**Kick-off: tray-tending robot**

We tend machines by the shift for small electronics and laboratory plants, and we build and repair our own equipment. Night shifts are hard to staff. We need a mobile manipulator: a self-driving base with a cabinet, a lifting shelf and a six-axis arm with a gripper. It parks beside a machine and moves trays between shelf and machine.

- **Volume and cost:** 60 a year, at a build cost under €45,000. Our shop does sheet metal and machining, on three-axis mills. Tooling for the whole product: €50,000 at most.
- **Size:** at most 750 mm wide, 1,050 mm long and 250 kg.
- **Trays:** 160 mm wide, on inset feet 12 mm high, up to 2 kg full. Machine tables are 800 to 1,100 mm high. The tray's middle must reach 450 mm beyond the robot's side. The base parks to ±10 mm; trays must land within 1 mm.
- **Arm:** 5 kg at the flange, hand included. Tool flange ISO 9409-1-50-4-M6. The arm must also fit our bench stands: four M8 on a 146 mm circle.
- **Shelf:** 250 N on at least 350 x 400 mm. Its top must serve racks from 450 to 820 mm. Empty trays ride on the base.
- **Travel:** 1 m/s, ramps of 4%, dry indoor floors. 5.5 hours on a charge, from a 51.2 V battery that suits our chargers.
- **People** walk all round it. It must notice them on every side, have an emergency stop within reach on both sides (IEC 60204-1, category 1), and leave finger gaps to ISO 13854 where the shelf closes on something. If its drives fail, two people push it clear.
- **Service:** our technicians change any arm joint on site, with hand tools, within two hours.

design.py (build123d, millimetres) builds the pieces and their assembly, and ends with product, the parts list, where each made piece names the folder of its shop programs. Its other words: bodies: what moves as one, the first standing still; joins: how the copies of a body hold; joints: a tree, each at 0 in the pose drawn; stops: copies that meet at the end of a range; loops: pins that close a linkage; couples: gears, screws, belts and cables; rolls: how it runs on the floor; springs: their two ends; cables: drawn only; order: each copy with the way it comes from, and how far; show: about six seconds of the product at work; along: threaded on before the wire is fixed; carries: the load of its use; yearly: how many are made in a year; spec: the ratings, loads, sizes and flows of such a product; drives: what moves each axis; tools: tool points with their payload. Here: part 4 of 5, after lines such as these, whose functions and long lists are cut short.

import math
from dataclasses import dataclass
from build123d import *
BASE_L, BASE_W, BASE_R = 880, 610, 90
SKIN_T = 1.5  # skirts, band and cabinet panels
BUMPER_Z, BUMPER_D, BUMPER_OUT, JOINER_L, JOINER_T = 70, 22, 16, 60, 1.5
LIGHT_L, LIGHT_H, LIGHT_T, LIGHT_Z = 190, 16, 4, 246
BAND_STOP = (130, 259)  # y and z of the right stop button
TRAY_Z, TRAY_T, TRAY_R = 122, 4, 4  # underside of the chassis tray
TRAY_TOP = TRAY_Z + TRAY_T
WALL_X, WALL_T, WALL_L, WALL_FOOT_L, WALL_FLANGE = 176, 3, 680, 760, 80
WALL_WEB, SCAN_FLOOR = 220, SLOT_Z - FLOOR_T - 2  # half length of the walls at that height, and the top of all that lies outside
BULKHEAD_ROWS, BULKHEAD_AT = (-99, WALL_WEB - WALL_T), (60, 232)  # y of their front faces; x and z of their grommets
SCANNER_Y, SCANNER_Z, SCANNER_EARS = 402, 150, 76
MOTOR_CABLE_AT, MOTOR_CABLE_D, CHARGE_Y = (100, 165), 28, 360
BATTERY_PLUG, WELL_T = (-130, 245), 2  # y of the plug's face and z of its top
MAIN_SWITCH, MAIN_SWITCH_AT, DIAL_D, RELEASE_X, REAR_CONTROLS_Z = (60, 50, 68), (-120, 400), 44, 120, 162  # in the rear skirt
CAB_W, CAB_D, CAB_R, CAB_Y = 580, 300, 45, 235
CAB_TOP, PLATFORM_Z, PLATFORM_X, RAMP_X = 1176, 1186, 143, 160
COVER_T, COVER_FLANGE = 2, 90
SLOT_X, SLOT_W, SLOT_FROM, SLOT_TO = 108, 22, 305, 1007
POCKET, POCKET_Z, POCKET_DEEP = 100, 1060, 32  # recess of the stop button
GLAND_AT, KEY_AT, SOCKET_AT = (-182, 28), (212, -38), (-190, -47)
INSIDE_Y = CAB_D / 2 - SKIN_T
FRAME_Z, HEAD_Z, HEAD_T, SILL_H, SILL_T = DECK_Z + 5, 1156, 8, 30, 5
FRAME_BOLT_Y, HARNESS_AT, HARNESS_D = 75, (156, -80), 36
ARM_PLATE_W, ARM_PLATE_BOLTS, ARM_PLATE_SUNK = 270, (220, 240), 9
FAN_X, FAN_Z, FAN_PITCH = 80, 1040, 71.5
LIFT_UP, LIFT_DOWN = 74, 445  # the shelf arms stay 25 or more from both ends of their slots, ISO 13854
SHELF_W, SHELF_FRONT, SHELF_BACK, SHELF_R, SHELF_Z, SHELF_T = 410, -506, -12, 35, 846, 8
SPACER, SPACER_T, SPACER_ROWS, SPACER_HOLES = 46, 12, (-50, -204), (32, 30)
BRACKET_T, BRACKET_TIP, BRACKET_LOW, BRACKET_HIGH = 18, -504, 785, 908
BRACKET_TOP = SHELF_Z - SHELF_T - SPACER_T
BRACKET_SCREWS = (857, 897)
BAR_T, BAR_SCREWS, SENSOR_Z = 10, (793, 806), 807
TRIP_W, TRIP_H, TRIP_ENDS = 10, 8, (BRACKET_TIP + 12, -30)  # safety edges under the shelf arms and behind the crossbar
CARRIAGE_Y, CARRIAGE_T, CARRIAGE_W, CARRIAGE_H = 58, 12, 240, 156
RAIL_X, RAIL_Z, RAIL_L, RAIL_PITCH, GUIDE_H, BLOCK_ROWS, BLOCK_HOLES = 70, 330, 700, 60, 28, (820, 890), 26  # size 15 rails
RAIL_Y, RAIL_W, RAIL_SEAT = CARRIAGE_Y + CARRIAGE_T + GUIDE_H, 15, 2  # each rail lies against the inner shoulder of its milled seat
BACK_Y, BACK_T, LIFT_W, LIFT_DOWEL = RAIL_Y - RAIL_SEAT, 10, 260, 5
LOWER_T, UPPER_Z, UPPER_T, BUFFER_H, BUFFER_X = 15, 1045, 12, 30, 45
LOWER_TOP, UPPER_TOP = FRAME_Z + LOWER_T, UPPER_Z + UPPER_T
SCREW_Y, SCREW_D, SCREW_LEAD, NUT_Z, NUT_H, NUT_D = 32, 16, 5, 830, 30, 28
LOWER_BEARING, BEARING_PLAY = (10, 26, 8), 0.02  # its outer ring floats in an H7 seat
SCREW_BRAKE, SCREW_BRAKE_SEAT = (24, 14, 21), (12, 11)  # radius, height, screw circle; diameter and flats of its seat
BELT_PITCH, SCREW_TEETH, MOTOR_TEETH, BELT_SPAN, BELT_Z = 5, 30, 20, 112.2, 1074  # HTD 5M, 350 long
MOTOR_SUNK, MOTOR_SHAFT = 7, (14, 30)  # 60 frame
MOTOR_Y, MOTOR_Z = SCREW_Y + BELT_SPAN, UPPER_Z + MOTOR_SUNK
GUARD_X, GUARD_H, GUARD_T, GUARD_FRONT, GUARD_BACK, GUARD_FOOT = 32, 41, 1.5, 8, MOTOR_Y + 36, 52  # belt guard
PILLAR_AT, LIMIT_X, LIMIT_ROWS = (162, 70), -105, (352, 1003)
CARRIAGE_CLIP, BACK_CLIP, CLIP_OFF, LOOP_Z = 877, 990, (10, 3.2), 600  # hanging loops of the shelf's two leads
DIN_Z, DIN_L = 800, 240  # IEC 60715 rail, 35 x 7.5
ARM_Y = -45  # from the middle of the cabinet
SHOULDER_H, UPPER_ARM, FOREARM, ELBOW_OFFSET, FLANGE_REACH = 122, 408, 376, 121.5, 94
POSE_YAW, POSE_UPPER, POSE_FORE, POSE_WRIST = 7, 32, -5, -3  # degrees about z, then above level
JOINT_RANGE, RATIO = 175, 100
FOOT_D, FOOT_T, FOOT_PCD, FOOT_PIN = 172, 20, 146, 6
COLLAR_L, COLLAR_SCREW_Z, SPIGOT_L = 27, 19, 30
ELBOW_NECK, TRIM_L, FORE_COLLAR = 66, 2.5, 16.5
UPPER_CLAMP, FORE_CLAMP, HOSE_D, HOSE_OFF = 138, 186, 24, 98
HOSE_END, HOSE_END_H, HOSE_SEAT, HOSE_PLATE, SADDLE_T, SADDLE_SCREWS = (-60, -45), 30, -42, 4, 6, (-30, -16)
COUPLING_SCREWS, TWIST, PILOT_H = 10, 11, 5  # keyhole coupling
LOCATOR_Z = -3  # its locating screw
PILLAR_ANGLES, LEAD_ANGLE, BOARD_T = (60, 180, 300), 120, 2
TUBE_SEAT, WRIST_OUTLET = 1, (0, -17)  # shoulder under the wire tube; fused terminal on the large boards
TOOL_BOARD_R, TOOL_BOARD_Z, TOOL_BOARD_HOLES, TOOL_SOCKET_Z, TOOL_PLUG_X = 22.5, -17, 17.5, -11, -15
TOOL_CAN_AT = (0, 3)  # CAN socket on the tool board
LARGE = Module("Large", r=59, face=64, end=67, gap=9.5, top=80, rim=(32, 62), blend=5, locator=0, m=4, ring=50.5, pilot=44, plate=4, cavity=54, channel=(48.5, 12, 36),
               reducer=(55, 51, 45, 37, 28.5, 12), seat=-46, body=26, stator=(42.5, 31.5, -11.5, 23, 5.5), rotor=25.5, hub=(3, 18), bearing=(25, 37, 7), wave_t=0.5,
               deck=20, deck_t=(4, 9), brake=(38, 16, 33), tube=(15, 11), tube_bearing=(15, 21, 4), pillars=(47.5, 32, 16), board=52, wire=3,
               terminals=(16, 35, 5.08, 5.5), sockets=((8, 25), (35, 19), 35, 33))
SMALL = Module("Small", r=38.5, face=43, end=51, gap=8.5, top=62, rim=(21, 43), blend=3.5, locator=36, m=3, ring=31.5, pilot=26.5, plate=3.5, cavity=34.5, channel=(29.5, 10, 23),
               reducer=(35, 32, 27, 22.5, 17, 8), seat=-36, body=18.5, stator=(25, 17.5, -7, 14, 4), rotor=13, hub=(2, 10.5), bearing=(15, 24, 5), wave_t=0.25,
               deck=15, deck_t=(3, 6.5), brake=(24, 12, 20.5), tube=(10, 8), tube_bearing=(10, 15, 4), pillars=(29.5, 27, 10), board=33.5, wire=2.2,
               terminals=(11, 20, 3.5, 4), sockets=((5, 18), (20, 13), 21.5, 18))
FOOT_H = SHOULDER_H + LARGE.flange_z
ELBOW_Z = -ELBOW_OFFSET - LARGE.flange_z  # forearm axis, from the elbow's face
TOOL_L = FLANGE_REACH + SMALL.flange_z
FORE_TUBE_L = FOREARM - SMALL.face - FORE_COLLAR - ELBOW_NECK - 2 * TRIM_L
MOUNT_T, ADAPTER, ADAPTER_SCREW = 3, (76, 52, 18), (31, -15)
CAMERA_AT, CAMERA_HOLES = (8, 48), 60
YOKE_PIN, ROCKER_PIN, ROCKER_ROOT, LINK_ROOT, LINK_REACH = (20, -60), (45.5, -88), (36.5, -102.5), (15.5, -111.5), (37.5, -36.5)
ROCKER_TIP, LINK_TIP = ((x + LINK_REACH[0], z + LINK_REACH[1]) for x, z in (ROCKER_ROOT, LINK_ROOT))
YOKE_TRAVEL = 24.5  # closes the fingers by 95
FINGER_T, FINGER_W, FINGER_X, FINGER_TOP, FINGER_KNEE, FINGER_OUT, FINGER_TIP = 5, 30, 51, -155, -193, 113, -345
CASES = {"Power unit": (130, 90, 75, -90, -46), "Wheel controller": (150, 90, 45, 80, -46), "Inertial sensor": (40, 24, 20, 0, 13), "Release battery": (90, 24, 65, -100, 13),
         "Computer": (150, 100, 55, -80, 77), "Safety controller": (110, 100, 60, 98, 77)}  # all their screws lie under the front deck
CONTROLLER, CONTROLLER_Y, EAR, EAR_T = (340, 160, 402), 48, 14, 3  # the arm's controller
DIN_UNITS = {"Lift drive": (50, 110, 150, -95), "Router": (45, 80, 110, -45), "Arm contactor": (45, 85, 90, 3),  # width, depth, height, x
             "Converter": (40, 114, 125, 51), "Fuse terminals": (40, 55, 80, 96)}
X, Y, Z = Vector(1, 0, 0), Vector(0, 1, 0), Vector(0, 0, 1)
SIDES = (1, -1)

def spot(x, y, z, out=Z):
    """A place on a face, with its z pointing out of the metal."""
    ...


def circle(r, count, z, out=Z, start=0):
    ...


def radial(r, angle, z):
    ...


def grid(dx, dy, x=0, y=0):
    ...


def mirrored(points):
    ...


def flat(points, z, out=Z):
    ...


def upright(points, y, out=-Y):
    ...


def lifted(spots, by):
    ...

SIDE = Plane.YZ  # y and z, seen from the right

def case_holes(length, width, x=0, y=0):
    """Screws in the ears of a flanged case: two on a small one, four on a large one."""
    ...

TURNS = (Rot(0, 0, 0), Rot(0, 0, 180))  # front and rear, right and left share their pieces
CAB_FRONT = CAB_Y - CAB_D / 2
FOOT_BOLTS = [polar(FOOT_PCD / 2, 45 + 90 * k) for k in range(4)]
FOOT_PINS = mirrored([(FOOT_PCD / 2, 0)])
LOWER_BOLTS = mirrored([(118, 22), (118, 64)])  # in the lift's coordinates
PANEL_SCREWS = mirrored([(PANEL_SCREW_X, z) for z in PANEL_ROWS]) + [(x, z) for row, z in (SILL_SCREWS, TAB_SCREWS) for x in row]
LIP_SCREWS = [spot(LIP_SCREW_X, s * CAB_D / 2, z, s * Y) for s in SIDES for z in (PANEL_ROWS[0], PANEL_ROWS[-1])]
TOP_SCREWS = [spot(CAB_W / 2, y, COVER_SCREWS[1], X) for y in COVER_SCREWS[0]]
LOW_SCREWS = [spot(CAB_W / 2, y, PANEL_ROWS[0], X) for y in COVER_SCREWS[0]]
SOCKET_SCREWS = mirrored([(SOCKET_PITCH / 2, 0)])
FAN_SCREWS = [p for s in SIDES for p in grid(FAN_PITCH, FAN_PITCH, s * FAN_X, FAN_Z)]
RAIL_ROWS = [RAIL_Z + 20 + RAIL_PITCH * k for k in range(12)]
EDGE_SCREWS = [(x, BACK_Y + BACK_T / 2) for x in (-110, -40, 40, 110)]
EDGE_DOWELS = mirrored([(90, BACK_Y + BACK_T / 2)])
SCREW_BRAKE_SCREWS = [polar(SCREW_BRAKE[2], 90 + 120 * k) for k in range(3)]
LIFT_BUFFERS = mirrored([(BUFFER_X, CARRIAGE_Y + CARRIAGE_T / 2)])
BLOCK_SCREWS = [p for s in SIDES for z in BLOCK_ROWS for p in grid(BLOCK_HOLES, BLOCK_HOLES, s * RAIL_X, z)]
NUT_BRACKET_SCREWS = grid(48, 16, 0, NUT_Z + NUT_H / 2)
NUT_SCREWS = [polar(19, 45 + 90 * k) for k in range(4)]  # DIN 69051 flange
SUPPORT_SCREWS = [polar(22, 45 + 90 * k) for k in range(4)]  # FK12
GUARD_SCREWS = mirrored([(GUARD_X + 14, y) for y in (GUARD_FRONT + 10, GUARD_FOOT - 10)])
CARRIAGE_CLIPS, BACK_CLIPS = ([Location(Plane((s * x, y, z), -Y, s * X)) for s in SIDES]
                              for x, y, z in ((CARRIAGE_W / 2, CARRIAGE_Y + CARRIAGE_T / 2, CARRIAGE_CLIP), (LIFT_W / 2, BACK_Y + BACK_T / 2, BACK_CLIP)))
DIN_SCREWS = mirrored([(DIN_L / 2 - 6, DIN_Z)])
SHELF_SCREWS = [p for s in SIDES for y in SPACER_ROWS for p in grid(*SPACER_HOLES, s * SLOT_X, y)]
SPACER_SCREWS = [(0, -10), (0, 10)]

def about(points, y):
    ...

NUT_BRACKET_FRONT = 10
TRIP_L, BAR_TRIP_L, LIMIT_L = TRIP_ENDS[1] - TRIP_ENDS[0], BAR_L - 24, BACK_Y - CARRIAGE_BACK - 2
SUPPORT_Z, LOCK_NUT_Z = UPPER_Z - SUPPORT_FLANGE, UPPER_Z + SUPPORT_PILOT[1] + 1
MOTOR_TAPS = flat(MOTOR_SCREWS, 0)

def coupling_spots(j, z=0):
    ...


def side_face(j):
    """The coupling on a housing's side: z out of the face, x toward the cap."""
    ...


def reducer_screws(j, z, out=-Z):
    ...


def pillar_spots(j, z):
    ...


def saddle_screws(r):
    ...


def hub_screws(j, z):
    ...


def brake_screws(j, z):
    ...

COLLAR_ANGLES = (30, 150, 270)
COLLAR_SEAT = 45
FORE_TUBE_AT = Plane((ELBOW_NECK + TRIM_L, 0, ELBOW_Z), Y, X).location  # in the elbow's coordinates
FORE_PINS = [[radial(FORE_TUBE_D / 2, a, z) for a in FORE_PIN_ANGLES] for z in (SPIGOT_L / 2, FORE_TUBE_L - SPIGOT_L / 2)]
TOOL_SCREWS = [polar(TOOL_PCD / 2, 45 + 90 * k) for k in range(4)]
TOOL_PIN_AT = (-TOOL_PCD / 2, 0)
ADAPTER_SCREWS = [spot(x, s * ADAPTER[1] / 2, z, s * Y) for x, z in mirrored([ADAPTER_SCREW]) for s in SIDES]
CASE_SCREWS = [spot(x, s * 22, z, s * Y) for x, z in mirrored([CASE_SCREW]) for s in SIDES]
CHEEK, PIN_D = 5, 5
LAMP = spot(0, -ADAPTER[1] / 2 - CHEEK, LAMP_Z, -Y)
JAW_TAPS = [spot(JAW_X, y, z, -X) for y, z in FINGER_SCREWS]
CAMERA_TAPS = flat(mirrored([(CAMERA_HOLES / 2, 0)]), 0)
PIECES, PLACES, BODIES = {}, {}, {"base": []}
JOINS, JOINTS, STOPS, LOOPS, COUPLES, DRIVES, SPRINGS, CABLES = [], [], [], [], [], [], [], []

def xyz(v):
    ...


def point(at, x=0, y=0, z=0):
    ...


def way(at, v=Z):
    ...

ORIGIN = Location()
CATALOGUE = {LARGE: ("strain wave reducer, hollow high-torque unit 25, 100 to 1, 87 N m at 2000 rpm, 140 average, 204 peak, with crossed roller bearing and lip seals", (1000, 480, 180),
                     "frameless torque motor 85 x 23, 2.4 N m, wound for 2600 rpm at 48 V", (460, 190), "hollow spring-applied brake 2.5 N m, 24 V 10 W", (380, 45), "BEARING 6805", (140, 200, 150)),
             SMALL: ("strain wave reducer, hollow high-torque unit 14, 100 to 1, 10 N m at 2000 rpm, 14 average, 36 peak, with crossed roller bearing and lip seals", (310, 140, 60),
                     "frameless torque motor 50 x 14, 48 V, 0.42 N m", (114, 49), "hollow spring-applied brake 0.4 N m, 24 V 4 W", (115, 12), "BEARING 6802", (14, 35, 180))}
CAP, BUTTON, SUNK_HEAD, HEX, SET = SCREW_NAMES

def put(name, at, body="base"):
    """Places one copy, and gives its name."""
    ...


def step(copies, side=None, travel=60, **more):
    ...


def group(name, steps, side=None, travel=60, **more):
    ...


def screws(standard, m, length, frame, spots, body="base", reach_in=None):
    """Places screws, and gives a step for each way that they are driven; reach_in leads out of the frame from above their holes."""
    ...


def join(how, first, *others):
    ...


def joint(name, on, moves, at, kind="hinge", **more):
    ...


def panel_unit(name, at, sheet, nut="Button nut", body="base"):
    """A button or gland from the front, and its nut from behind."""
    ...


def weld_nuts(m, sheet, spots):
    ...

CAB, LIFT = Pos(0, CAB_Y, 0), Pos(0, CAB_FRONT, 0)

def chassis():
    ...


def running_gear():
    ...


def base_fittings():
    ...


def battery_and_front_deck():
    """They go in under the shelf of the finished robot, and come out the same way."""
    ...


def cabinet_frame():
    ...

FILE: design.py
def lift():
    back, lower, upper = (put(f"Lift {name} plate", LIFT) for name in ("back", "lower", "upper"))
    axis, motor_at = LIFT * Pos(0, SCREW_Y, 0), LIFT * Pos(0, MOTOR_Y, MOTOR_Z)
    unit = [step(back), step([put("Rail", LIFT * Pos(s * RAIL_X, RAIL_Y, 0)) for s in SIDES], -Y),
            *screws(CAP, 4, 16, LIFT, upright(mirrored([(RAIL_X, z) for z in RAIL_ROWS]), RAIL_Y - 9.7))]
    unit += [step([put("Rail block", LIFT * Pos(s * RAIL_X, RAIL_Y, z), "shelf") for s in SIDES], Z, 260) for z in BLOCK_ROWS]
    carriage = put("Carriage", LIFT, "shelf")
    for name, side in (("Limit sensor", Y), ("Sensor nut", -Y)):
        unit += [step([put(name, LIFT * spot(LIMIT_X, BACK_Y, z, -Y)) for z in LIMIT_ROWS], side)]
    unit += [step(carriage, -Y), *screws(CAP, 4, 12, LIFT, upright(BLOCK_SCREWS, CARRIAGE_Y + 4.5), "shelf")]
    for clips, body in ((CARRIAGE_CLIPS, "shelf"), (BACK_CLIPS, "base")):
        unit += [step(put("Cable clip", LIFT * at, body), way(at)) for at in clips] + screws(BUTTON, 4, 8, LIFT, lifted(clips, 2), body)
    for z, out in ((LOWER_TOP, -Z), (UPPER_Z, Z)):
        join("press", back, *(pins := [put("Dowel 5x16", LIFT * at) for at in flat(EDGE_DOWELS, z - 8)]))
        unit += [step(pins, out, 20)]
    screw, nut = put("Ball screw", axis, "ball screw"), put("Ball nut", axis * Pos(0, 0, NUT_Z), "shelf")
    unit += group("screw", [step([screw, nut]), step(put("Nut bracket", LIFT, "shelf"), Z, 280), *screws(CAP, 5, 20, LIFT, flat(about(NUT_SCREWS, SCREW_Y), NUT_Z - 10, -Z), "shelf")], -Y, 80)
    unit += screws(CAP, 5, 50, LIFT, upright(NUT_BRACKET_SCREWS, NUT_BRACKET_FRONT + 7), "shelf")
    rings = [put(f"Screw bearing {name} ring", axis * Pos(0, 0, LOWER_TOP - 1 - LOWER_BEARING[2]), body) for name, body in (("inner", "ball screw"), ("outer", "base"))]
    buffers = [[put("Lift buffer", LIFT * at) for at in flat(LIFT_BUFFERS, z, out)] for z, out in ((LOWER_TOP, Z), (UPPER_Z, -Z))]
    support = [put("Screw support", axis * Pos(0, 0, UPPER_Z)), put("Screw support rings", axis * Pos(0, 0, UPPER_Z), "ball screw")]
    join("press", rings[0], screw)
    brake_at = axis * Pos(0, 0, LOWER_TOP)
    brake = [step([put("Screw brake", brake_at), put("Screw brake disc", brake_at, "ball screw")], Z), *screws(BUTTON, 3, 20, brake_at, flat(SCREW_BRAKE_SCREWS, SCREW_BRAKE[1]))]
    unit += group("lower end", [step(lower), step(rings, Z), *brake, step(buffers[0], Z)], -Z) + screws(CAP, 5, 20, LIFT, flat(EDGE_SCREWS, FRAME_Z + 5.5, -Z))
    unit += group("upper end", [step(upper), step(support, -Z), *screws(CAP, 4, 20, LIFT, flat(about(SUPPORT_SCREWS, SCREW_Y), SUPPORT_Z, -Z)), step(buffers[1], -Z)], Z, 80)
    unit += screws(CAP, 5, 20, LIFT, flat(EDGE_SCREWS, UPPER_TOP))
    motor, shaft = put("Lift motor", motor_at), put("Lift motor shaft", motor_at, "lift motor")
    unit += [step(put("Screw lock nut", axis * Pos(0, 0, LOCK_NUT_Z), "ball screw"), Z), step([motor, shaft], -Z), *screws(CAP, 5, 16, motor_at, lifted(MOTOR_TAPS, UPPER_T - MOTOR_SUNK))]
    pulleys = []
    hub_down = Pos(0, 0, 10) * Rot(0, 180, 0)
    for name, line, turn, body, length, tip in (("Screw", axis, ORIGIN, "ball screw", 8, 5), ("Motor", LIFT * Pos(0, MOTOR_Y, 0), hub_down, "lift motor", 6, MOTOR_SHAFT[0] / 2)):
        pulleys += [put(f"{name} pulley", at := line * Pos(0, 0, BELT_Z) * turn, body)]
        unit += [step(put(f"{name} key", line, body), Y, 10), step(pulleys[-1], Z), *screws(SET, 4, length, at, [spot(tip + length, 0, 15.5, X)], body)]
    belt, rail_at = put("Belt", axis * Pos(0, 0, BELT_Z)), LIFT * Pos(0, BACK_Y + BACK_T, DIN_Z)
    rail = put("Mounting rail", rail_at)
    guard_at = LIFT * Pos(0, 0, UPPER_TOP)
    # The belt is slipped over the pulleys with the motor slid forward in its slots, and then tensioned
    unit += [step(belt, in_place="wound"), step(put("Belt guard", guard_at), Z), *screws(BUTTON, 4, 8, guard_at, flat(GUARD_SCREWS, GUARD_T))]
    unit += [step(rail, Y), *screws(BUTTON, 4, 8, LIFT, upright(DIN_SCREWS, BACK_Y + BACK_T + 1, Y))]
    steps = group("lift", unit, path=[[0, 0, 35], [0, -260, 0]]) + screws(CAP, 5, 20, LIFT, flat(LOWER_BOLTS, LOWER_TOP), reach_in=[0, -160, 0])
    steps += [step([put("Lift pillar", LIFT * at) for at in flat(mirrored([PILLAR_AT]), UPPER_TOP)], -Y, 100), *screws(HEX, 8, 120, LIFT, flat(mirrored([PILLAR_AT]), HEAD_Z + HEAD_T))]
    steps += [step(put("Arm controller", CAB * Pos(0, CONTROLLER_Y, FRAME_Z)), path=[[0, 0, 35], [0, 220, 0]]), *screws(CAP, 5, 8, CAB, flat(case_holes(*CONTROLLER[:2], 0, CONTROLLER_Y), FRAME_Z + EAR_T), reach_in=[0, 220, 0])]
    for name, (*_, x) in DIN_UNITS.items():
        join("snap", module := put(name, rail_at * Pos(x, 0, 0)), rail)
        steps += [step(module, Y, 200)]
    joint("lift", "base", "shelf", axis * Pos(0, 0, NUT_Z), "slide", range=[-LIFT_DOWN, LIFT_UP])
    joint("ball screw", "base", "ball screw", axis * Pos(0, 0, SUPPORT_Z))
    joint("lift motor", "base", "lift motor", motor_at)
    STOPS.extend({"joint": "lift", "at": at, "between": [carriage, pair[0]]} for at, pair in zip((-LIFT_DOWN, LIFT_UP), buffers))
    COUPLES.append({"follows": "ball screw", "drive": "lift", "ratio": -360 / SCREW_LEAD, "between": [screw, nut], "unit": True})
    COUPLES.append({"follows": "lift motor", "drive": "ball screw", "between": pulleys[::-1], "belt": belt})
    DRIVES.append({"joint": "lift", "by": [motor, shaft], "rated": 1000, "peak": 2500, "speed": 100, "brake": True})
    return steps


def cabinet_skin():
    steps = [step(put("Arm plate", CAB), Z), *screws(CAP, 8, 20, CAB, flat(grid(*ARM_PLATE_BOLTS), PLATFORM_Z - COVER_T - ARM_PLATE_SUNK))]
    top, socket = put("Top cover", CAB), CAB * Pos(*SOCKET_AT, CAB_TOP)
    nuts = [step(weld_nuts(4, top, [CAB * turn * at * Rot(180, 0, 0) for at in lifted(TOP_SCREWS, -SKIN_T - COVER_T)]), way(turn, -X), 15) for turn in TURNS]
    steps += group("top", [step(top), *nuts, *panel_unit("Hose gland", CAB * Pos(*GLAND_AT, CAB_TOP), COVER_T, "Gland nut"),
                           *panel_unit("Key switch", CAB * Pos(*KEY_AT, CAB_TOP), COVER_T), step(put("Service socket", socket), -Z, 20), *screws(BUTTON, 3, 6, socket, flat(SOCKET_SCREWS, 0))], Z)
    for k, turn in enumerate(TURNS, 1):
        at = CAB * turn * Pos(CAB_W / 2 - SKIN_T - POCKET_DEEP, 0, POCKET_Z) * SIDE.location
        side, pocket = put("Side panel", CAB * turn), put("Stop pocket", at)
        join("weld", side, pocket)
        steps += group(f"side {k}", [step(side), step(pocket, way(at, -Z), 90), *panel_unit("Cabinet stop button", at, SKIN_T)], way(at), 100) + screws(BUTTON, 4, 8, CAB * turn, LIP_SCREWS + TOP_SCREWS + LOW_SCREWS)
    rear = CAB * TURNS[1]
    steps += group("rear", [step(put("Rear panel", rear)), step([put("Fan", rear * spot(s * FAN_X, -INSIDE_Y, FAN_Z, Y)) for s in SIDES], -Y), *screws(BUTTON, 4, 10, rear, upright(FAN_SCREWS, -CAB_D / 2))], Y)
    steps += [step(put("Front panel", CAB), -Y)]
    for turn in TURNS:
        steps += screws(BUTTON, 4, 8, CAB * turn, upright(PANEL_SCREWS, -CAB_D / 2))
    return steps

def shelf():
    arms, bar = [put("Shelf arm", LIFT * Pos(s * SLOT_X, 0, 0), "shelf") for s in SIDES], put("Crossbar", LIFT, "shelf")
    edges = [put("Shelf arm edge", LIFT * Pos(s * SLOT_X, sum(TRIP_ENDS) / 2, BRACKET_LOW), "shelf") for s in SIDES]
    edges += [put("Crossbar edge", LIFT * Pos(0, BRACKET_TIP + BAR_T + TRIP_W / 2, BRACKET_LOW + 2) * Rot(0, 0, 90), "shelf")]
    for edge, carrier in zip(edges, [*arms, bar]):
        join("glue", carrier, edge)
    steps = [step(arms, -Y, 80), *screws(SUNK_HEAD, 6, 70, LIFT, upright(mirrored([(SLOT_X, z) for z in BRACKET_SCREWS]), 0), "shelf")]
    steps += [step(bar, -Y), *screws(BUTTON, 4, 25, LIFT, [spot(s * (SLOT_X + BRACKET_T / 2), BRACKET_TIP + BAR_T / 2, z, s * X) for s in SIDES for z in BAR_SCREWS], "shelf"),
              step(put("Shelf sensor", LIFT * spot(0, BRACKET_TIP, SENSOR_Z, -Y), "shelf"), -Y), step(edges, -Z, 20)]
    for x, y in mirrored([(SLOT_X, y) for y in SPACER_ROWS]):
        at = LIFT * Pos(x, y, BRACKET_TOP)
        steps += [step(put("Shelf spacer", at, "shelf"), Z), *screws(CAP, 5, 16, at, flat(SPACER_SCREWS, SPACER_T - 5.5), "shelf")]
    return steps + [step(put("Shelf", LIFT, "shelf"), Z), *screws(SUNK_HEAD, 5, 16, LIFT, flat(SHELF_SCREWS, SHELF_Z), "shelf")]


# Frames of the six joint modules, and of their output flanges
FOOT = CAB * Pos(0, ARM_Y, PLATFORM_Z)
OUT1 = FOOT * Pos(0, 0, FOOT_H)
M1 = OUT1 * Pos(0, 0, -LARGE.flange_z) * Rot(0, 0, POSE_YAW - 90)
OUT2 = M1 * side_face(LARGE)
M2 = OUT2 * Pos(0, 0, -LARGE.flange_z) * Rot(0, 0, POSE_UPPER - 90)
M3 = M2 * Pos(UPPER_ARM, 0, 0) * Rot(0, 0, 180)
OUT3 = M3 * Rot(0, 0, 180 + POSE_FORE - POSE_UPPER) * Pos(0, 0, LARGE.flange_z)
M4 = OUT3 * Pos(FOREARM, 0, ELBOW_Z) * Rot(0, 180, 0)
OUT4 = M4 * Rot(0, 0, POSE_FORE - POSE_WRIST) * Pos(0, 0, SMALL.flange_z)
M5 = OUT4 * side_face(SMALL).inverse()
OUT5 = M5 * Rot(0, 0, -90) * Pos(0, 0, SMALL.flange_z)
M6 = OUT5 * side_face(SMALL).inverse()
OUT6 = M6 * Rot(0, 0, 180 - POSE_YAW) * Pos(0, 0, SMALL.flange_z)
TOOL = OUT6 * Pos(0, 0, -TOOL_L)
UPPER_ENDS = M2 * side_face(LARGE), M3 * side_face(LARGE)
UPPER_LINE, FORE_LINE = M2 * Plane((0, 0, 0), Y, X).location, OUT3 * Plane((0, 0, ELBOW_Z), Y, X).location  # z along each tube, x toward the hose
# size, frame, output frame, body of the housing, body of the output, degrees from the middle of the range
AXES = {"J1": (LARGE, M1, OUT1, "shoulder", "base", POSE_YAW + 90), "J2": (LARGE, M2, OUT2, "upper arm", "shoulder", POSE_UPPER - 90),
        "J3": (LARGE, M3, OUT3, "upper arm", "forearm", POSE_FORE - POSE_UPPER), "J4": (SMALL, M4, OUT4, "forearm", "wrist 1", POSE_FORE - POSE_WRIST),
        "J5": (SMALL, M5, OUT5, "wrist 1", "wrist 2", -90), "J6": (SMALL, M6, OUT6, "wrist 2", "tool", -POSE_YAW)}


def coupling_screws(j, at, body):
    return screws(HEX, j.m, 2 * j.m + 2, at, coupling_spots(j, j.plate), body)


def couple_on(name, steps, j, at, flange_moves, body):
    """A group is pushed over the loose screw heads and twisted, and the locating screw goes in; an open spanner then draws the screws tight from the side."""
    s, length = 1 if flange_moves else -1, 4 * j.m
    return (group(name, steps, way(at, s * Z), 20, turn={"at": point(at), "axis": way(at), "angle": s * TWIST})
            + screws(SET, 3, length, at, [radial(j.pilot - 2 + length, j.locator, LOCATOR_Z)], body))


def covers():
    """Once the couplings are tight, the collars slide down over them and are screwed; each slit ring is sprung on, and its band stretched over it."""
    steps = [one for at in UPPER_ENDS for one in screws(BUTTON, 4, 12, at, [radial(COLLAR_SEAT, a, COLLAR_SCREW_Z) for a in COLLAR_ANGLES], "upper arm")]
    for j, at, body in [(j, out, driven) for j, _, out, _, driven, _ in AXES.values()] + [(SMALL, M4 * side_face(SMALL), "forearm")]:
        steps += [step(put(f"{j.name} {name}", at, body), in_place="opened") for name in ("cover ring", "rubber band")]
    return steps


def module(axis):
    """Builds one joint, and gives its steps."""
    j, at, out, housed, driven, angle = AXES[axis]
    n, spun, up, down = j.name, f"{axis} rotor", way(at), way(at, -Z)
    home, flanged = lambda name, z=0, body=housed: put(f"{n} {name}", at * Pos(0, 0, z), body), lambda name, z=0: put(f"{n} {name}", out * Pos(0, 0, z), driven)
    housing, stator, case, plate = home("housing"), home("stator"), home("reducer case"), home("end plate")
    output, flange, tube = flanged("reducer output", -j.flange_z), flanged("output flange"), flanged("wire tube", TUBE_SEAT)
    wave, shaft, rotor, inner = home("reducer input", 0, spun), home("motor shaft", 0, spun), home("rotor", 0, spun), home("bearing inner ring", j.bearing_z, spun)
    outer, fast_ring, slow_ring = home("bearing outer ring", j.bearing_z), home("motor encoder ring", j.reader_z - 3.5, spun), flanged("output encoder ring", j.ring_z - j.flange_z)
    reader, steady = home("encoder reader"), [flanged("tube bearing inner ring", j.reader_z - j.flange_z), home("tube bearing outer ring", j.reader_z)]
    join("glue", housing, stator)
    join("glue", shaft, rotor, fast_ring)
    join("glue", tube, flange, slow_ring)
    join("press", shaft, inner)
    join("glue", reader, steady[1])
    steps = [step(housing), step(stator, up, 80), step([case, output, wave], down, 80), *screws(CAP, j.m, 4 * j.m, at, reducer_screws(j, j.seat - 2 * j.m), housed),
             *group(f"{axis} rotor shaft", [step(shaft), step(rotor, up)], up, 90), *screws(CAP, j.hub[0], 10 * j.m - 5, at, hub_screws(j, j.hub_z), spun),
             step([inner, outer], up), step(home("wave washer", j.bearing_z + j.bearing[2]), up), step(plate, up),
             step([put(f"{n} lower standoff", at * s, housed) for s in pillar_spots(j, j.deck + j.deck_t[0])], up),
             *group(f"{axis} output", [step(flange), step(tube, up, 20)], down, 140), *screws(CAP, j.m, 4 * j.m - 2 * (j is SMALL) - 4 * (j is LARGE), out, circle(j.reducer[4], j.reducer[5], j.m + 0.5, -Z), driven),
             step([home("brake"), home("brake disc", 0, spun)], up), step(fast_ring, up), *group(f"{axis} reader", [step(reader), step(steady, up)], up),
             *screws(BUTTON, 3, 5 * j.m + 10, at, brake_screws(j, j.reader_z + BOARD_T), housed), step(slow_ring, up), step(home("drive board", j.board_z), up),
             step([put(f"{n} upper standoff", at * s, housed) for s in pillar_spots(j, j.board_z + BOARD_T)], up), *coupling_screws(j, at * side_face(j), housed)]
    parent, child = (driven, housed) if axis in ("J1", "J2") else (housed, driven)
    rated, peak, speed = CATALOGUE[j][-1]
    joint(axis, parent, child, at * Pos(0, 0, j.seat), range=[-JOINT_RANGE - angle, JOINT_RANGE - angle])
    joint(spun, housed, spun, at)
    COUPLES.append({"follows": spun, "drive": axis, "ratio": RATIO if child == driven else -RATIO, "between": [wave, output], "unit": True})
    DRIVES.append({"joint": axis, "by": [stator, rotor], "rated": rated, "peak": peak, "speed": speed, "brake": True})
    return steps


def caps():
    """They go on when the arm stands, and its wires are drawn through and clamped in their terminals."""
    steps = []
    for j, at, _, housed, *_ in AXES.values():
        steps += [step(put(f"{j.name} cap", at, housed), way(at), 45), *screws(BUTTON, 3, 8, at, pillar_spots(j, j.boss_z + 3), housed)]
    return steps


def hose_clamp(name, line, along, tube, body):
    at = line * Pos(0, 0, along)
    clamp = put(f"{name} clamp", at, body)
    join("clamp", clamp, tube)
    return step([clamp, put(f"{name} hose holder", at, body)], way(at), 300)


def upper_arm():
    body = "upper arm"
    tube = put("Upper arm tube", UPPER_ENDS[0] * Pos(0, 0, UPPER_ARM / 2 - LARGE.face), body)
    steps = [step(tube), hose_clamp("Upper arm", UPPER_LINE, UPPER_CLAMP, tube, body)]
    for at in UPPER_ENDS:
        flange = put("Upper arm flange", at, body)
        join("glue", tube, flange)
        steps += [step(put("Collar", at, body), way(at, -Z), 40), step(flange, way(at, -Z), 50)]
    return steps


def forearm():
    body, end = "forearm", M4 * side_face(SMALL)
    elbow, tube, flange = put("Elbow", OUT3, body), put("Forearm tube", OUT3 * FORE_TUBE_AT, body), put("Forearm flange", end, body)
    trims, along = [put("Trim ring", FORE_LINE * Pos(0, 0, z), body) for z in (ELBOW_NECK, ELBOW_NECK + TRIM_L + FORE_TUBE_L)], way(FORE_LINE)
    pins = [OUT3 * FORE_TUBE_AT * at for at in FORE_PINS[0] + FORE_PINS[1]]
    dowels = [put("Dowel 4x8", at * Pos(0, 0, -8.1), body) for at in pins]
    join("glue", tube, elbow, flange)
    join("press", elbow, *dowels[:2])
    join("press", flange, *dowels[2:])
    return [step(elbow), step(trims[0], along), step(tube, along), hose_clamp("Forearm", FORE_LINE, FORE_CLAMP, tube, body), step(trims[1], along), step(flange, along),
            *[step(dowel, way(at), 15) for dowel, at in zip(dowels, pins)], *coupling_screws(LARGE, OUT3, body)]


def tool_end():
    body, socket = "tool", OUT6 * radial(SMALL.side, 180, TOOL_SOCKET_Z)
    return [step(put("Tool end", OUT6, body)), step(put("Tool board", OUT6 * Pos(0, 0, TOOL_BOARD_Z), body), way(OUT6)),
            *screws(BUTTON, 3, 6, OUT6, flat([(0, s * TOOL_BOARD_HOLES) for s in SIDES], TOOL_BOARD_Z + BOARD_T), body), step(put("Tool socket", socket, body), way(socket)), *coupling_screws(SMALL, OUT6, body)]


def hose_bracket():
    body = "wrist 2"
    unit = [step(put("Hose bracket", M6, body)), *panel_unit("Hose end", M6 * Pos(*HOSE_END, HOSE_SEAT), HOSE_PLATE, "Gland nut", body)]
    return group("hose bracket", unit, way(M6 * radial(0, 240, 0))) + screws(BUTTON, 4, 12, M6, saddle_screws(SMALL.r + SADDLE_T - 1), body)


def gripper():
    body, down, camera = "tool", way(TOOL, -Z), TOOL * Pos(*CAMERA_AT, -MOUNT_T)
    pin, case, yoke = put("Dowel 6x18", TOOL * Pos(*TOOL_PIN_AT, -9), body), put("Gripper body", TOOL, body), put("Gripper yoke", TOOL, "yoke")
    join("press", pin, "Tool end-1")
    steps = [step(pin, down), step(put("Camera mount", TOOL, body), down),
             step(put("Gripper adapter", TOOL, body), down), *screws(CAP, 6, 22, TOOL, flat(TOOL_SCREWS, 7 - MOUNT_T - ADAPTER[2], -Z), body)]
    unit, fingers = [case, yoke, put("Gripper lamp", TOOL * LAMP, body)], []
    joint("grip", body, "yoke", TOOL * spot(0, 0, YOKE_PIN[1], -Z), "slide", range=[0, YOKE_TRAVEL])
    STOPS.extend({"joint": "grip", "at": at, "between": [yoke, case]} for at in (0, YOKE_TRAVEL))
    DRIVES.append({"joint": "grip", "by": [case, yoke], "rated": 600, "peak": 600, "speed": 40, "brake": True})
    for side, turn in zip(("right", "left"), TURNS):
        at = TOOL * turn
        pivot = lambda p: at * spot(p[0], 0, p[1], Y)
        unit += [put(f"Gripper {name}", at, f"{side} {name}") for name in ("coupler", "rocker", "link", "jaw")]
        for name, on, p in (("rocker", body, ROCKER_ROOT), ("link", body, LINK_ROOT), ("coupler", "yoke", YOKE_PIN), ("jaw", f"{side} link", LINK_TIP)):
            joint(f"{side} {name}", on, f"{side} {name}", pivot(p))
        LOOPS.extend({"between": [f"{side} {name}", f"{side} rocker"], "at": point(pivot(p)), "axis": way(pivot(p))} for name, p in (("coupler", ROCKER_PIN), ("jaw", ROCKER_TIP)))
        fingers += [step(put("Finger", at, f"{side} jaw"), down), *screws(BUTTON, 4, 10, at, lifted(JAW_TAPS, FINGER_T), f"{side} jaw")]
    return steps + [step(unit, down), *screws(BUTTON, 4, 12, TOOL, lifted(ADAPTER_SCREWS, CHEEK), body), *screws(BUTTON, 4, 8, TOOL, CASE_SCREWS, body), *fingers,
                    step(put("Camera", camera, body), down), *screws(BUTTON, 4, 8, camera, lifted(CAMERA_TAPS, MOUNT_T), body)]


def arm():
    pins, foot = [put("Dowel 6x30", FOOT * Pos(x, y, -15)) for x, y in FOOT_PINS], put("Foot", FOOT)
    join("press", "Arm plate-1", *pins)
    steps = [step(pins, Z), step(foot, Z), *screws(CAP, 8, 40, FOOT, flat(FOOT_BOLTS, FOOT_T)), *coupling_screws(LARGE, OUT1, "base")]
    for name, unit, j, at, flange_moves, body in (
            ("J1", module("J1"), LARGE, OUT1, True, "base"), ("J2", module("J2"), LARGE, OUT2, True, "shoulder"), ("upper arm", upper_arm(), LARGE, UPPER_ENDS[0], True, "upper arm"),
            ("J3", module("J3"), LARGE, UPPER_ENDS[1], False, "upper arm"), ("forearm", forearm(), LARGE, OUT3, False, "forearm"), ("J4", module("J4"), SMALL, M4 * side_face(SMALL), False, "forearm"),
            ("J5", module("J5"), SMALL, OUT4, False, "wrist 1"), ("J6", module("J6"), SMALL, OUT5, False, "wrist 2"), ("tool end", tool_end(), SMALL, OUT6, False, "tool")):
        steps += couple_on(name, unit, j, at, flange_moves, body)
    return steps + covers() + caps() + hose_bracket() + gripper()


ORDER = chassis() + running_gear() + base_fittings() + cabinet_frame() + lift() + cabinet_skin() + shelf() + arm() + battery_and_front_deck()


# ======================================================================== Cables
RED, BLUE, GREY, YELLOW, DARK = "red plastic", "blue plastic", "grey plastic", "yellow plastic", "black rubber"
BEND = 3.4  # radius of a bend, in diameters


def on(body, frame, *points):
    return [(body, Vector(point(frame, *p))) for p in points]


def fixed(*points):
    return on("base", ORIGIN, *points)


def cable(d, finish, corners, bend=BEND):
    """Lays a cable from corner to corner, and rounds each corner as far as its legs allow."""
    legs = [b - a for (_, a), (_, b) in zip(corners, corners[1:])]
    ways = [leg.normalized() for leg in legs]
    halves = [0] + [math.radians(a.get_angle(b)) / 2 for a, b in zip(ways, ways[1:])] + [0]
    wanted = [bend * d * math.tan(half) for half in halves]
    room = [min(1, leg.length / max(a + b, 0.01)) for leg, a, b in zip(legs, wanted, wanted[1:])]
    through = [(*corners[0], ways[0])]
    for k, (body, p) in enumerate(corners[1:-1], 1):
        a, b, t = ways[k - 1], ways[k], wanted[k] * min(room[k - 1:k + 1])
        crown = [(body, p + (b - a).normalized() * t * math.tan(halves[k] / 2), (a + b).normalized())] if halves[k] > 0.4 else []
        through += [(body, p - a * t, a), *crown, (body, p + b * t, b)]
    through += [(*corners[-1], ways[-1])]
    apart = [here for here, ahead in zip(through, through[1:]) if (ahead[1] - here[1]).length > 0.05] + through[-1:]
    CABLES.append({"d": d, "finish": finish, "through": [[body, xyz(p), xyz(v)] for body, p, v in apart]})


def port(name, along):
    """A socket on top of a case in the base."""
    *_, height, x, y = CASES[name]
    return x + along, y, TRAY_TOP + height


def rail_port(name, along, deep, end=1):
    """A socket on top of a rail-mounted unit, or under it."""
    _, _, height, x = DIN_UNITS[name]
    return x + along, CAB_FRONT + BACK_Y + BACK_T + deep, DIN_Z + end * height / 2


def over(z, *points):
    """From the first point to the height z, past the others, and on to the last."""
    return fixed(points[0], *[(*p[:2], z) for p in points], points[-1])


def base_cables():
    power, wheels, computer = (lambda along, name=name: port(name, along) for name in ("Power unit", "Wheel controller", "Computer"))
    safety = lambda k: port("Safety controller", 6.5 * k)
    riser = lambda s, dx, dy: (s * HARNESS_AT[0] + dx, CAB_Y + HARNESS_AT[1] + dy)
    upstairs = lambda z, start, hole, high, *rest: over(z, start, hole)[:-1] + over(high, hole, *rest)[1:]
    # Four ways through each left bulkhead grommet: outer or inner, upper or lower
    outer, inner, upper, lower = -BULKHEAD_AT[0] - 5, 5 - BULKHEAD_AT[0], BULKHEAD_AT[1] + 5, BULKHEAD_AT[1] - 5
    rear, (switch_x, switch_y), lead = WALL_WEB + 20, (MAIN_SWITCH_AT[0], MAIN_SWITCH_AT[1] - MAIN_SWITCH[1] / 2), LIGHT_Z + 2
    switch = lambda dx, z: fixed((switch_x + dx, rear + 85, z), (switch_x + dx, switch_y, z))
    cable(7, RED, fixed((outer, BATTERY_PLUG[0], upper), (outer, rear, upper)) + switch(-10, 172))
    cable(7, RED, over(lower, power(25), (outer, rear))[:-1] + switch(10, 150))
    cable(7, DARK, fixed((inner, BATTERY_PLUG[0], lower)) + over(lower, power(35))[1:])
    cable(8, DARK, over(upper, (0, CHARGE_Y, TRAY_Z), (inner, rear + 30), (inner, 10), power(45)))
    cable(4, BLUE, over(BULKHEAD_AT[1], (BULKHEAD_AT[0], BATTERY_PLUG[0] - 18, SCAN_FLOOR), (BULKHEAD_AT[0], -70), computer(38)))
    cable(8, DARK, over(230, power(54), wheels(-57)))
    cable(9, DARK, upstairs(240, power(-48), riser(-1, 6, -4), 906, (-150, 322), (3, 322), rail_port("Arm contactor", 0, 52)))
    cable(5, DARK, upstairs(230, power(-36), riser(-1, -7, -5), 918, (-163, 332), (51, 332), rail_port("Converter", 0, 80)))
    cable(5, BLUE, upstairs(212, computer(-55), riser(-1, -3, 9), 890, (-159, 204), rail_port("Router", -10, 13)))
    cable(5, DARK, upstairs(266, computer(56), riser(1, -8, -5), 900, (148, 220), rail_port("Fuse terminals", 12, 29)))
    cable(5, DARK, upstairs(212, safety(7), riser(1, 5, -8), 890, (161, 226), rail_port("Fuse terminals", 8, 34)))
    cable(7, YELLOW, upstairs(222, safety(6), riser(1, 4, 8), 880, (160, 210), rail_port("Fuse terminals", 14, 19)))
    cable(4, YELLOW, over(258, safety(-5), power(0)))
    cable(4, YELLOW, over(204, safety(-6), wheels(-21)))
    cable(4, BLUE, over(210, safety(-7), computer(62)))
    cable(4, BLUE, over(200, computer(47), wheels(-45)))
    cable(4, BLUE, over(190, wheels(-33), port("Inertial sensor", 0)))
    cable(4, DARK, over(216, power(12), port("Release battery", 22)))  # fused supply of the brake release, by way of its own battery
    cable(4, DARK, over(216, port("Release battery", 30), (-70, -20), (100, -20), wheels(20)))
    back = lambda dx: BULKHEAD_AT[0] + dx
    cable(4, DARK, fixed((RELEASE_X, BASE_L / 2 - 40, REAR_CONTROLS_Z), (RELEASE_X, rear + 85, REAR_CONTROLS_Z)) + over(lower, (back(5), rear), (back(5), 140), (12, 140), (12, 30), wheels(-10))[1:])
    for s, side, along in zip(SIDES, ("right", "left"), (52, 4)):
        x, y = s * MOTOR_CABLE_AT[0], MOTOR_CABLE_AT[1]
        for d, dx, dy, z, finish in ((6, -6, 0, 196, DARK), (4, 1, 7, 189, GREY)):  # power and brake; encoder
            lane = 24 + 8 * s
            cable(d, finish, over(z, wheels(along + s * dx), (lane, 45), (lane, y + dy), (x + s * dx, y + dy))[:-1] + fixed((x + s * dx, y + dy, 64))
                  + on(f"{side} swing arm", ORIGIN, (x + s * dx, 80, 64), (x + s * dx, 30, 64)))
        edge = fixed((s * BASE_W / 2, -s * 40, BUMPER_Z), (s * 287, -s * 40, BUMPER_Z), (s * 287, y, 100), (x + s * 8, y, 100))
        cable(3.5, YELLOW, edge + over(247, (x + s * 8, y), (x + s * 8, 120), *[(safety(-2)[0], 120)] * (s < 0), safety(1 if s > 0 else -2))[1:])
        button = fixed((s * (BASE_W / 2 - 40), s * BAND_STOP[0], BAND_STOP[1]), (s * 240, s * BAND_STOP[0], BAND_STOP[1]), (s * 215, s * 50, lead), (s * 160, s * 50, lead))
        cable(4, YELLOW, button + over(lead + 14 * (s < 0), (s * 140, s * 50), *[(-140, 20), (78, 20)] * (s < 0), safety(5 if s > 0 else -3))[1:])
        cable(3.5, GREY, fixed((s * BASE_W / 2, -s * 50, lead), (s * 160, -s * 50, lead)) + over(lead + 24 * (s < 0), (s * 124, -s * 50), *[(-60, 100), (72, 100)] * (s < 0), safety(4 if s > 0 else -4))[1:])
    # Each scanner has a yellow lead to the safety controller and a blue one to the computer. Those of the front scanner and light bar
    # run outside the walls, clear of the battery; none crosses the height of the slots outside the scanners' square
    lane, low = WALL_X + 19, SCANNER_Z + 25
    for s, finish, front_port, rear_port, z in ((1, YELLOW, safety(2), safety(-1), upper), (-1, BLUE, computer(-30), computer(25), lower)):
        way_in = fixed((s * 30, -SCANNER_Y, low), (s * lane, -SCANNER_Y, low), (s * lane, -170, low), (s * lane, -100, 238), (s * lane, 0, lead - 2.5), (s * 165, 0, lead - 2.5))
        cable(4.5, finish, way_in + over(lead - 2.5, (front_port[0], 0), front_port)[1:])
        cable(4.5, finish, fixed((s * 20, SCANNER_Y - 30, low), (s * 20, rear + 85, low)) + over(z, (-s * inner, rear), (-s * inner, 130), rear_port)[1:])
    cable(3.5, GREY, fixed((0, -BASE_L / 2, lead), (0, -SCANNER_Y, lead), (lane + 8, -SCANNER_Y, lead), (lane + 8, -100, lead + 9), (lane + 8, 0, lead + 2.5), (165, 0, lead + 2.5)) + over(lead + 2.5, (safety(3)[0], 0), safety(3))[1:])
    cable(3.5, GREY, fixed((0, BASE_L / 2, lead), (0, SCANNER_Y, lead), (back(5), rear + 50, lead)) + over(upper, (back(5), rear), (back(5), 170), safety(0))[1:])


def cabinet_cables():
    drive, router, contactor, converter, fuses = (lambda *at, name=name: rail_port(name, *at) for name in DIN_UNITS)
    controller = lambda x: (x, CAB_Y + CONTROLLER_Y, FRAME_Z + CONTROLLER[2])
    for d, finish, (x, y, z) in ((8, DARK, contactor(0, 58, -1)), (5, BLUE, router(0, 54, -1)), (5, YELLOW, fuses(0, 30, -1))):
        cable(d, finish, fixed((x, y, z), (x, y, z - 12), (*controller(x)[:2], controller(x)[2] + 12), controller(x)))
    cable(6, DARK, over(899, contactor(-10, 30), drive(12, 30)))
    cable(6, DARK, over(886, converter(-10, 30), fuses(-15, 30)))
    cable(4, DARK, over(878, fuses(-14, 10), router(14, 10)))
    cable(3, YELLOW, over(874, fuses(-14, 20), contactor(12, 20)))
    cable(4, YELLOW, over(908, fuses(-8, 20), drive(20, 20)))
    cable(4, BLUE, over(892, router(-10, 42), drive(10, 42)))
    for d, finish, deep, z in ((6, DARK, 46, 982), (4, GREY, 32, 967)):  # motor and brake; encoder
        cable(d, finish, over(z, drive(-10, deep + 16), (-60, drive(0, deep)[1]))[:-1] + fixed((-30, drive(0, deep)[1], z)), 3.2)
    for k, z in enumerate(LIMIT_ROWS):
        y = CAB_FRONT + BACK_Y + 13.5
        cable(3, DARK, fixed((LIMIT_X - 6, y, z), (-142, y, z), (-142, y, 915 + 6 * k)) + over(915 + 6 * k, drive(-18 + 6 * k, 8))[1:])
    z = LOWER_TOP + SCREW_BRAKE[1] / 2
    cable(3, DARK, on("base", LIFT, (-SCREW_BRAKE[0], SCREW_Y, z), (-70, 43, z), (-138, 43, z), (-138, 100, z + 8)) + over(902, (-138, CAB_FRONT + 100), (-138, CAB_FRONT + 124), drive(-18, 18))[1:])
    for s in SIDES:
        tail = CAB_W / 2 - SKIN_T - POCKET_DEEP - 40
        cable(4, YELLOW, fixed((s * tail, CAB_Y, POCKET_Z), (s * 150, CAB_Y, POCKET_Z), (s * 150, CAB_Y + 40, 925)) + over(925, (104 + 8 * s, CAB_Y + 40), fuses(4 * s, 24))[1:])
        cable(3, DARK, over(935, (s * FAN_X, CAB_Y + INSIDE_Y - 12, FAN_Z - 40), (s * FAN_X, 320), fuses(-10 + 2 * s, 34)))
    cable(3.5, DARK, over(940, (KEY_AT[0], CAB_Y + KEY_AT[1], CAB_TOP - 38), (150, 250), converter(0, 59)))
    cable(4, BLUE, over(882, (SOCKET_AT[0], CAB_Y + SOCKET_AT[1], CAB_TOP - 12), (SOCKET_AT[0], 292), (router(0, 0)[0], 292), router(0, 54)))
    # The shelf sensor's lead runs along the right shelf arm, and that of the three safety edges, which lie in series, under the left one.
    tail, low, high, beside = BRACKET_TIP + 42, BRACKET_LOW - 3.5, BRACKET_HIGH + 14, SLOT_X - BRACKET_T / 2 - 2.5
    leads = ([(0, tail, SENSOR_Z), (0, tail + 25, SENSOR_Z), (beside, tail + 80, SENSOR_Z), (beside, -70, SENSOR_Z), (beside, -40, low), (SLOT_X, -14, low)], [(-SLOT_X, TRIP_ENDS[1], low)])
    for s, start, *clips in zip(SIDES, leads, CARRIAGE_CLIPS, BACK_CLIPS):
        moving, standing = (point(at, CLIP_OFF[0], 0, CLIP_OFF[1])[:2] for at in clips)
        lead = on("shelf", LIFT, *start, (s * SLOT_X, 20, low), (s * 136, 20, low), (s * 136, 20, high), (*moving, high), (*moving, low))
        loop = on("base", LIFT, (*moving, LOOP_Z), (*standing, LOOP_Z), (*standing, BACK_CLIP + 32), (standing[0], 130, BACK_CLIP + 32))
        cable(4, DARK if s > 0 else YELLOW, lead + loop + over(920, (standing[0], CAB_FRONT + 130), *[(-100, CAB_FRONT + 116)] * (s < 0), fuses(4 * s, 10))[1:])
        y = BRACKET_TIP + BAR_T + TRIP_W / 2
        cable(2, YELLOW, on("shelf", LIFT, (s * BAR_TRIP_L / 2, y, low), (s * (SLOT_X - TRIP_W / 2), y, low)))
    return controller


def bus_end(axis, k, d, by_tube):
    """Wire k (plus, minus, CAN) from its terminal on a drive board to the mouth of the wire tube, or to the side face."""
    j, at, out, housed, driven, _ = AXES[axis]
    y, top, (inner, outer, pitch, mouth) = (k - 1) * (j.wire + 0.1), j.board_z + BOARD_T, j.terminals
    x = 0 if by_tube else j.channel[0] + j.wire / 2 + 1.2
    if k < 2:
        end = (inner if by_tube else outer, bus_terminal_y(j) + (k - 0.5) * pitch)
        if axis == "J3" and by_tube:
            end = (WRIST_OUTLET[0] + (0.5 - k) * pitch, WRIST_OUTLET[1])
        start = [(*end, top + mouth), (x, y, top + mouth)]
    else:
        socket, high = j.sockets[0 if by_tube else 1], top + 4 + 3.1 * d
        start = [(*socket, top + 4), (*socket, high), (x, y, high)]
    return on(housed, at, *start, *([(0, y, j.reader_z)] if by_tube else [(x, y, 0), (j.face + 2, y, 0)]))


def tool_inlet(k, y):
    """Wire k from the last flange to its terminal or socket on the tool board."""
    top, (x, _, pitch, mouth) = TOOL_BOARD_Z + BOARD_T, SMALL.terminals
    end = [(0, y, top + mouth), (x, bus_terminal_y(SMALL) + (k - 0.5) * pitch, top + mouth)] if k < 2 else [(*TOOL_CAN_AT, top + 4)]
    return on("tool", OUT6, (0, y, 0), *end)


def bus_terminal_y(j):
    return -(j.wire + 0.1) / 2


def board_sockets(j):
    """Places of the motor terminal, the brake socket and the encoder socket."""
    return Rot(0, 0, LEAD_ANGLE) * Pos(j.sockets[2], 0), Rot(0, 0, -LEAD_ANGLE) * Pos(j.sockets[3], -7), Rot(0, 0, -LEAD_ANGLE) * Pos(j.sockets[3], 4)


def laid(a, b, body, axis_at):
    """Joins two runs by a point halfway between them, about whose axis the three wires are laid round each other."""
    centre, ends = axis_at.position, [p - axis_at.position for _, p in (a[-1], b[0])]
    along = Vector(way(axis_at))
    u, v = (p - along * p.dot(along) for p in ends)
    side = (u + v).normalized() if (u + v).length > 0.5 else along.cross(u).normalized() if u.length > 0.5 else u
    return a + [(body, centre + along * (ends[0] + ends[1]).dot(along) / 2 + side * 1.15 * u.length)] + b


def arm_cables(controller):
    large, small = LARGE.wire, SMALL.wire
    for k, finish in enumerate((RED, DARK, BLUE)):
        tube, side = (lambda axis, d, by_tube=by_tube: bus_end(axis, k, d, by_tube) for by_tube in (True, False))
        y, source = (k - 1) * (small + 0.1), controller(120 + 5 * k)
        feed = over(1115 + 4 * k, source, point(M1, 0, (k - 1) * (large + 0.1)))[:-1] + on("base", M1, (0, (k - 1) * (large + 0.1), LARGE.flange_z))
        cable(large, finish, feed + tube("J1", large)[::-1])
        cable(large, finish, laid(side("J1", large), tube("J2", large)[::-1], "shoulder", OUT2))
        cable(large, finish, laid(side("J2", large), side("J3", large)[::-1], "upper arm", UPPER_LINE))
        elbow = on("forearm", OUT3, (0, y, 0), (0, y, ELBOW_Z), (ELBOW_NECK, y, ELBOW_Z))
        cable(small, finish, laid(laid(tube("J3", small), elbow, "forearm", OUT3), side("J4", small)[::-1], "forearm", FORE_LINE))
        cable(small, finish, laid(tube("J4", small), side("J5", small)[::-1], "wrist 1", OUT4))
        cable(small, finish, laid(tube("J5", small), side("J6", small)[::-1], "wrist 2", OUT5))
        cable(small, finish, laid(tube("J6", small), tool_inlet(k, y), "tool", OUT6))
    for j, at, _, housed, *_ in AXES.values():
        top, d, notch, (motor, brake, encoder) = j.board_z + BOARD_T, j.wire - 0.7, j.board - 2.3, board_sockets(j)
        winding, mouth = (j.stator[0] - 3.8, sum(j.stator[2:])), top + j.terminals[3]
        for k, finish in enumerate((RED, YELLOW, BLUE), -1):
            y = k * (d + 0.1)
            cable(d, finish, on(housed, at * Rot(0, 0, LEAD_ANGLE), (winding[0], y, winding[1]), (notch, y, j.reader_z - 2), (notch, y, mouth), (j.sockets[2], k * j.terminals[2], mouth)))
        for socket, y, z, finish in ((brake, -1.2, j.brake_z + j.brake[1] / 2, DARK), (encoder, 1.2, j.reader_z + BOARD_T / 2, GREY)):
            plug = tuple(socket.position)[:2]
            cable(1.6, finish, on(housed, at * Rot(0, 0, -LEAD_ANGLE), (j.brake[0], y, z), (notch, y, z), (notch, y, top + 10)) + on(housed, at, (*plug, top + 10), (*plug, top + 4)))
    cable(2.2, GREY, on("tool", OUT6, (10 - SMALL.side, 0, TOOL_SOCKET_Z), (-TOOL_BOARD_R, 0, TOOL_SOCKET_Z), (TOOL_PLUG_X - 2, 0, TOOL_BOARD_Z + BOARD_T + 2.5), (TOOL_PLUG_X, 0, TOOL_BOARD_Z + BOARD_T + 2.5)))
    socket_z = TOOL_L + TOOL_SOCKET_Z
    cable(4.5, DARK, on("tool", TOOL, (-SMALL.side - 9, 0, socket_z), (-66, 0, socket_z), (-66, 0, -28), (-45, 0, -28)))


def hose():
    """Carries the camera's cable from the cabinet top to the wrist."""
    gland = (GLAND_AT[0], CAB_Y + GLAND_AT[1])
    rise = fixed((*gland, CAB_TOP + 6), (*gland, CAB_TOP + 50), (-105, 240, 1445)) + on("shoulder", ORIGIN, (-15, 75, 1455))
    upper = on("upper arm", UPPER_LINE, (HOSE_OFF, 0, UPPER_CLAMP - 40), (HOSE_OFF, 0, UPPER_CLAMP + 45)) + on("upper arm", ORIGIN, (215, 95, 1690))
    fore = on("forearm", ORIGIN, (370, 200, 1720)) + on("forearm", FORE_LINE, (HOSE_OFF, 0, FORE_CLAMP - 60), (HOSE_OFF, 0, FORE_CLAMP + 60)) + on("forearm", ORIGIN, (790, 275, 1715), (945, 262, 1690))
    cable(HOSE_D, DARK, rise + upper + fore + on("wrist 2", M6, (*HOSE_END, 60), (*HOSE_END, HOSE_SEAT + HOSE_END_H - 20)), 3.3)
    inside = CABLES[-1]["through"]
    cable(4.5, DARK, over(893, rail_port("Router", 12, 38), (rail_port("Router", 12, 0)[0], 305), (gland[0], 305), (*gland, CAB_TOP)))
    # Under the fitting the camera's cable hangs in a loop, which is long enough for half a turn of J6 either way
    loop = on("tool", TOOL, (25, 110, -10), (25, 110, -120), (CAMERA_AT[0], 76, -120), (CAMERA_AT[0], 80, -18), (CAMERA_AT[0], CAMERA_AT[1] + 14, -18))
    cable(4.5, DARK, on("wrist 2", M6, (*HOSE_END, HOSE_SEAT), (*HOSE_END, HOSE_SEAT - 30)) + loop)
    last = CABLES.pop()
    CABLES[-1]["through"] += inside + last["through"]


# Rails
#   Battery, 51.2 V (44 to 58.4), 40 Ah, 80 A fuse: two 10 mm2 leads to the power unit, plus by way of the main switch and its 63 A breaker, which
#     is worked and locked from outside. The charging shoe feeds it with up to 30 A through a relay, and is dead off the dock. Nothing is above 60 V.
#   Drive rail, at the battery's voltage, behind two safety contactors: wheel controller (2 x 30 A peak); the cabinet's contactor, which feeds
#     the lift drive (18 A peak) and the arm controller (20 A; it plans its moves within that).
#   Arm bus, regulated 48 V and CAN from the arm controller, board to board: 2.5 mm2 and 20 A to J3; beyond it 1 mm2, behind an 8 A fuse on J3's board.
#   Control rail, 24 V 10 A from the converter, which the key switch turns on and off. Through the fuse terminals: computer, safety controller, router,
#     fans, and the logic of arm controller, lift drive and wheel controller, which keep their encoders and their place through any stop.
#   Tool rail, 24 V 1.5 A from the tool board.
# Loads and inputs
#   Wheel motors and their brakes: wheel controller, black cable; their encoders: grey cable. Inertial sensor: CAN and 24 V, blue.
#   Brake release: while it is held, it opens both wheel brakes from a fuse of the power unit, with key and drives off. The release battery
#     lies in that supply, and takes over when the main battery is flat or switched off.
#   Lift motor and its brake: lift drive, black cable; its encoder: grey cable; screw brake and two limit sensors: lift drive, thin black leads.
#   J1 to J6: three phase leads, a brake lead and an encoder lead each, to the joint's own drive board.
#   Gripper: tool board, 24 V and RS-485 through the tool socket. Camera: router, Ethernet with power, through the hose.
#   Safe outputs of the scanners, safety edges and stop buttons of the base: inputs of the safety controller, whose outputs light the four bars.
#   Stop buttons of the cabinet (two channels), shelf edges and shelf sensor: through the fuse terminals to the safety controller.
#   Computer: range data of both scanners and the state of the safety controller's inputs by Ethernet; battery and wheel controller by CAN, all blue.
#   Service socket, computer, arm controller and lift drive: ports of the router.
# Stops, by the yellow two-channel leads from the safety controller to arm controller, lift drive and wheel controller
#   A scanner's field: the drives ramp down and hold. Arm and lift run only while both scanners, which see all round between them, see nobody.
#   A button or an edge (IEC 60204-1, category 1): the drives ramp down, the arm within its reducers' peak torque and the base at 1.2 m/s2. Then
#     torque goes off, the contactors drop and the brakes close. The arm controller empties its bus into the braking resistor, and under 31 V
#     each joint board goes dead and lets its brake fall, whatever its processor does. Category 1 is still missed with the arm stretched
#     sideways, where that peak torque can rock the machine: lower limits on speed and braking there have yet to be worked out.
#   The shelf runs its last 100 mm at 25 mm/s, and backs off when an edge trips. The lift drive closes both brakes if the shelf's weight leaves the belt.
base_cables()
arm_cables(cabinet_cables())
hose()


def copies(name, shape):
    return [at * shape for at in PLACES[name]]
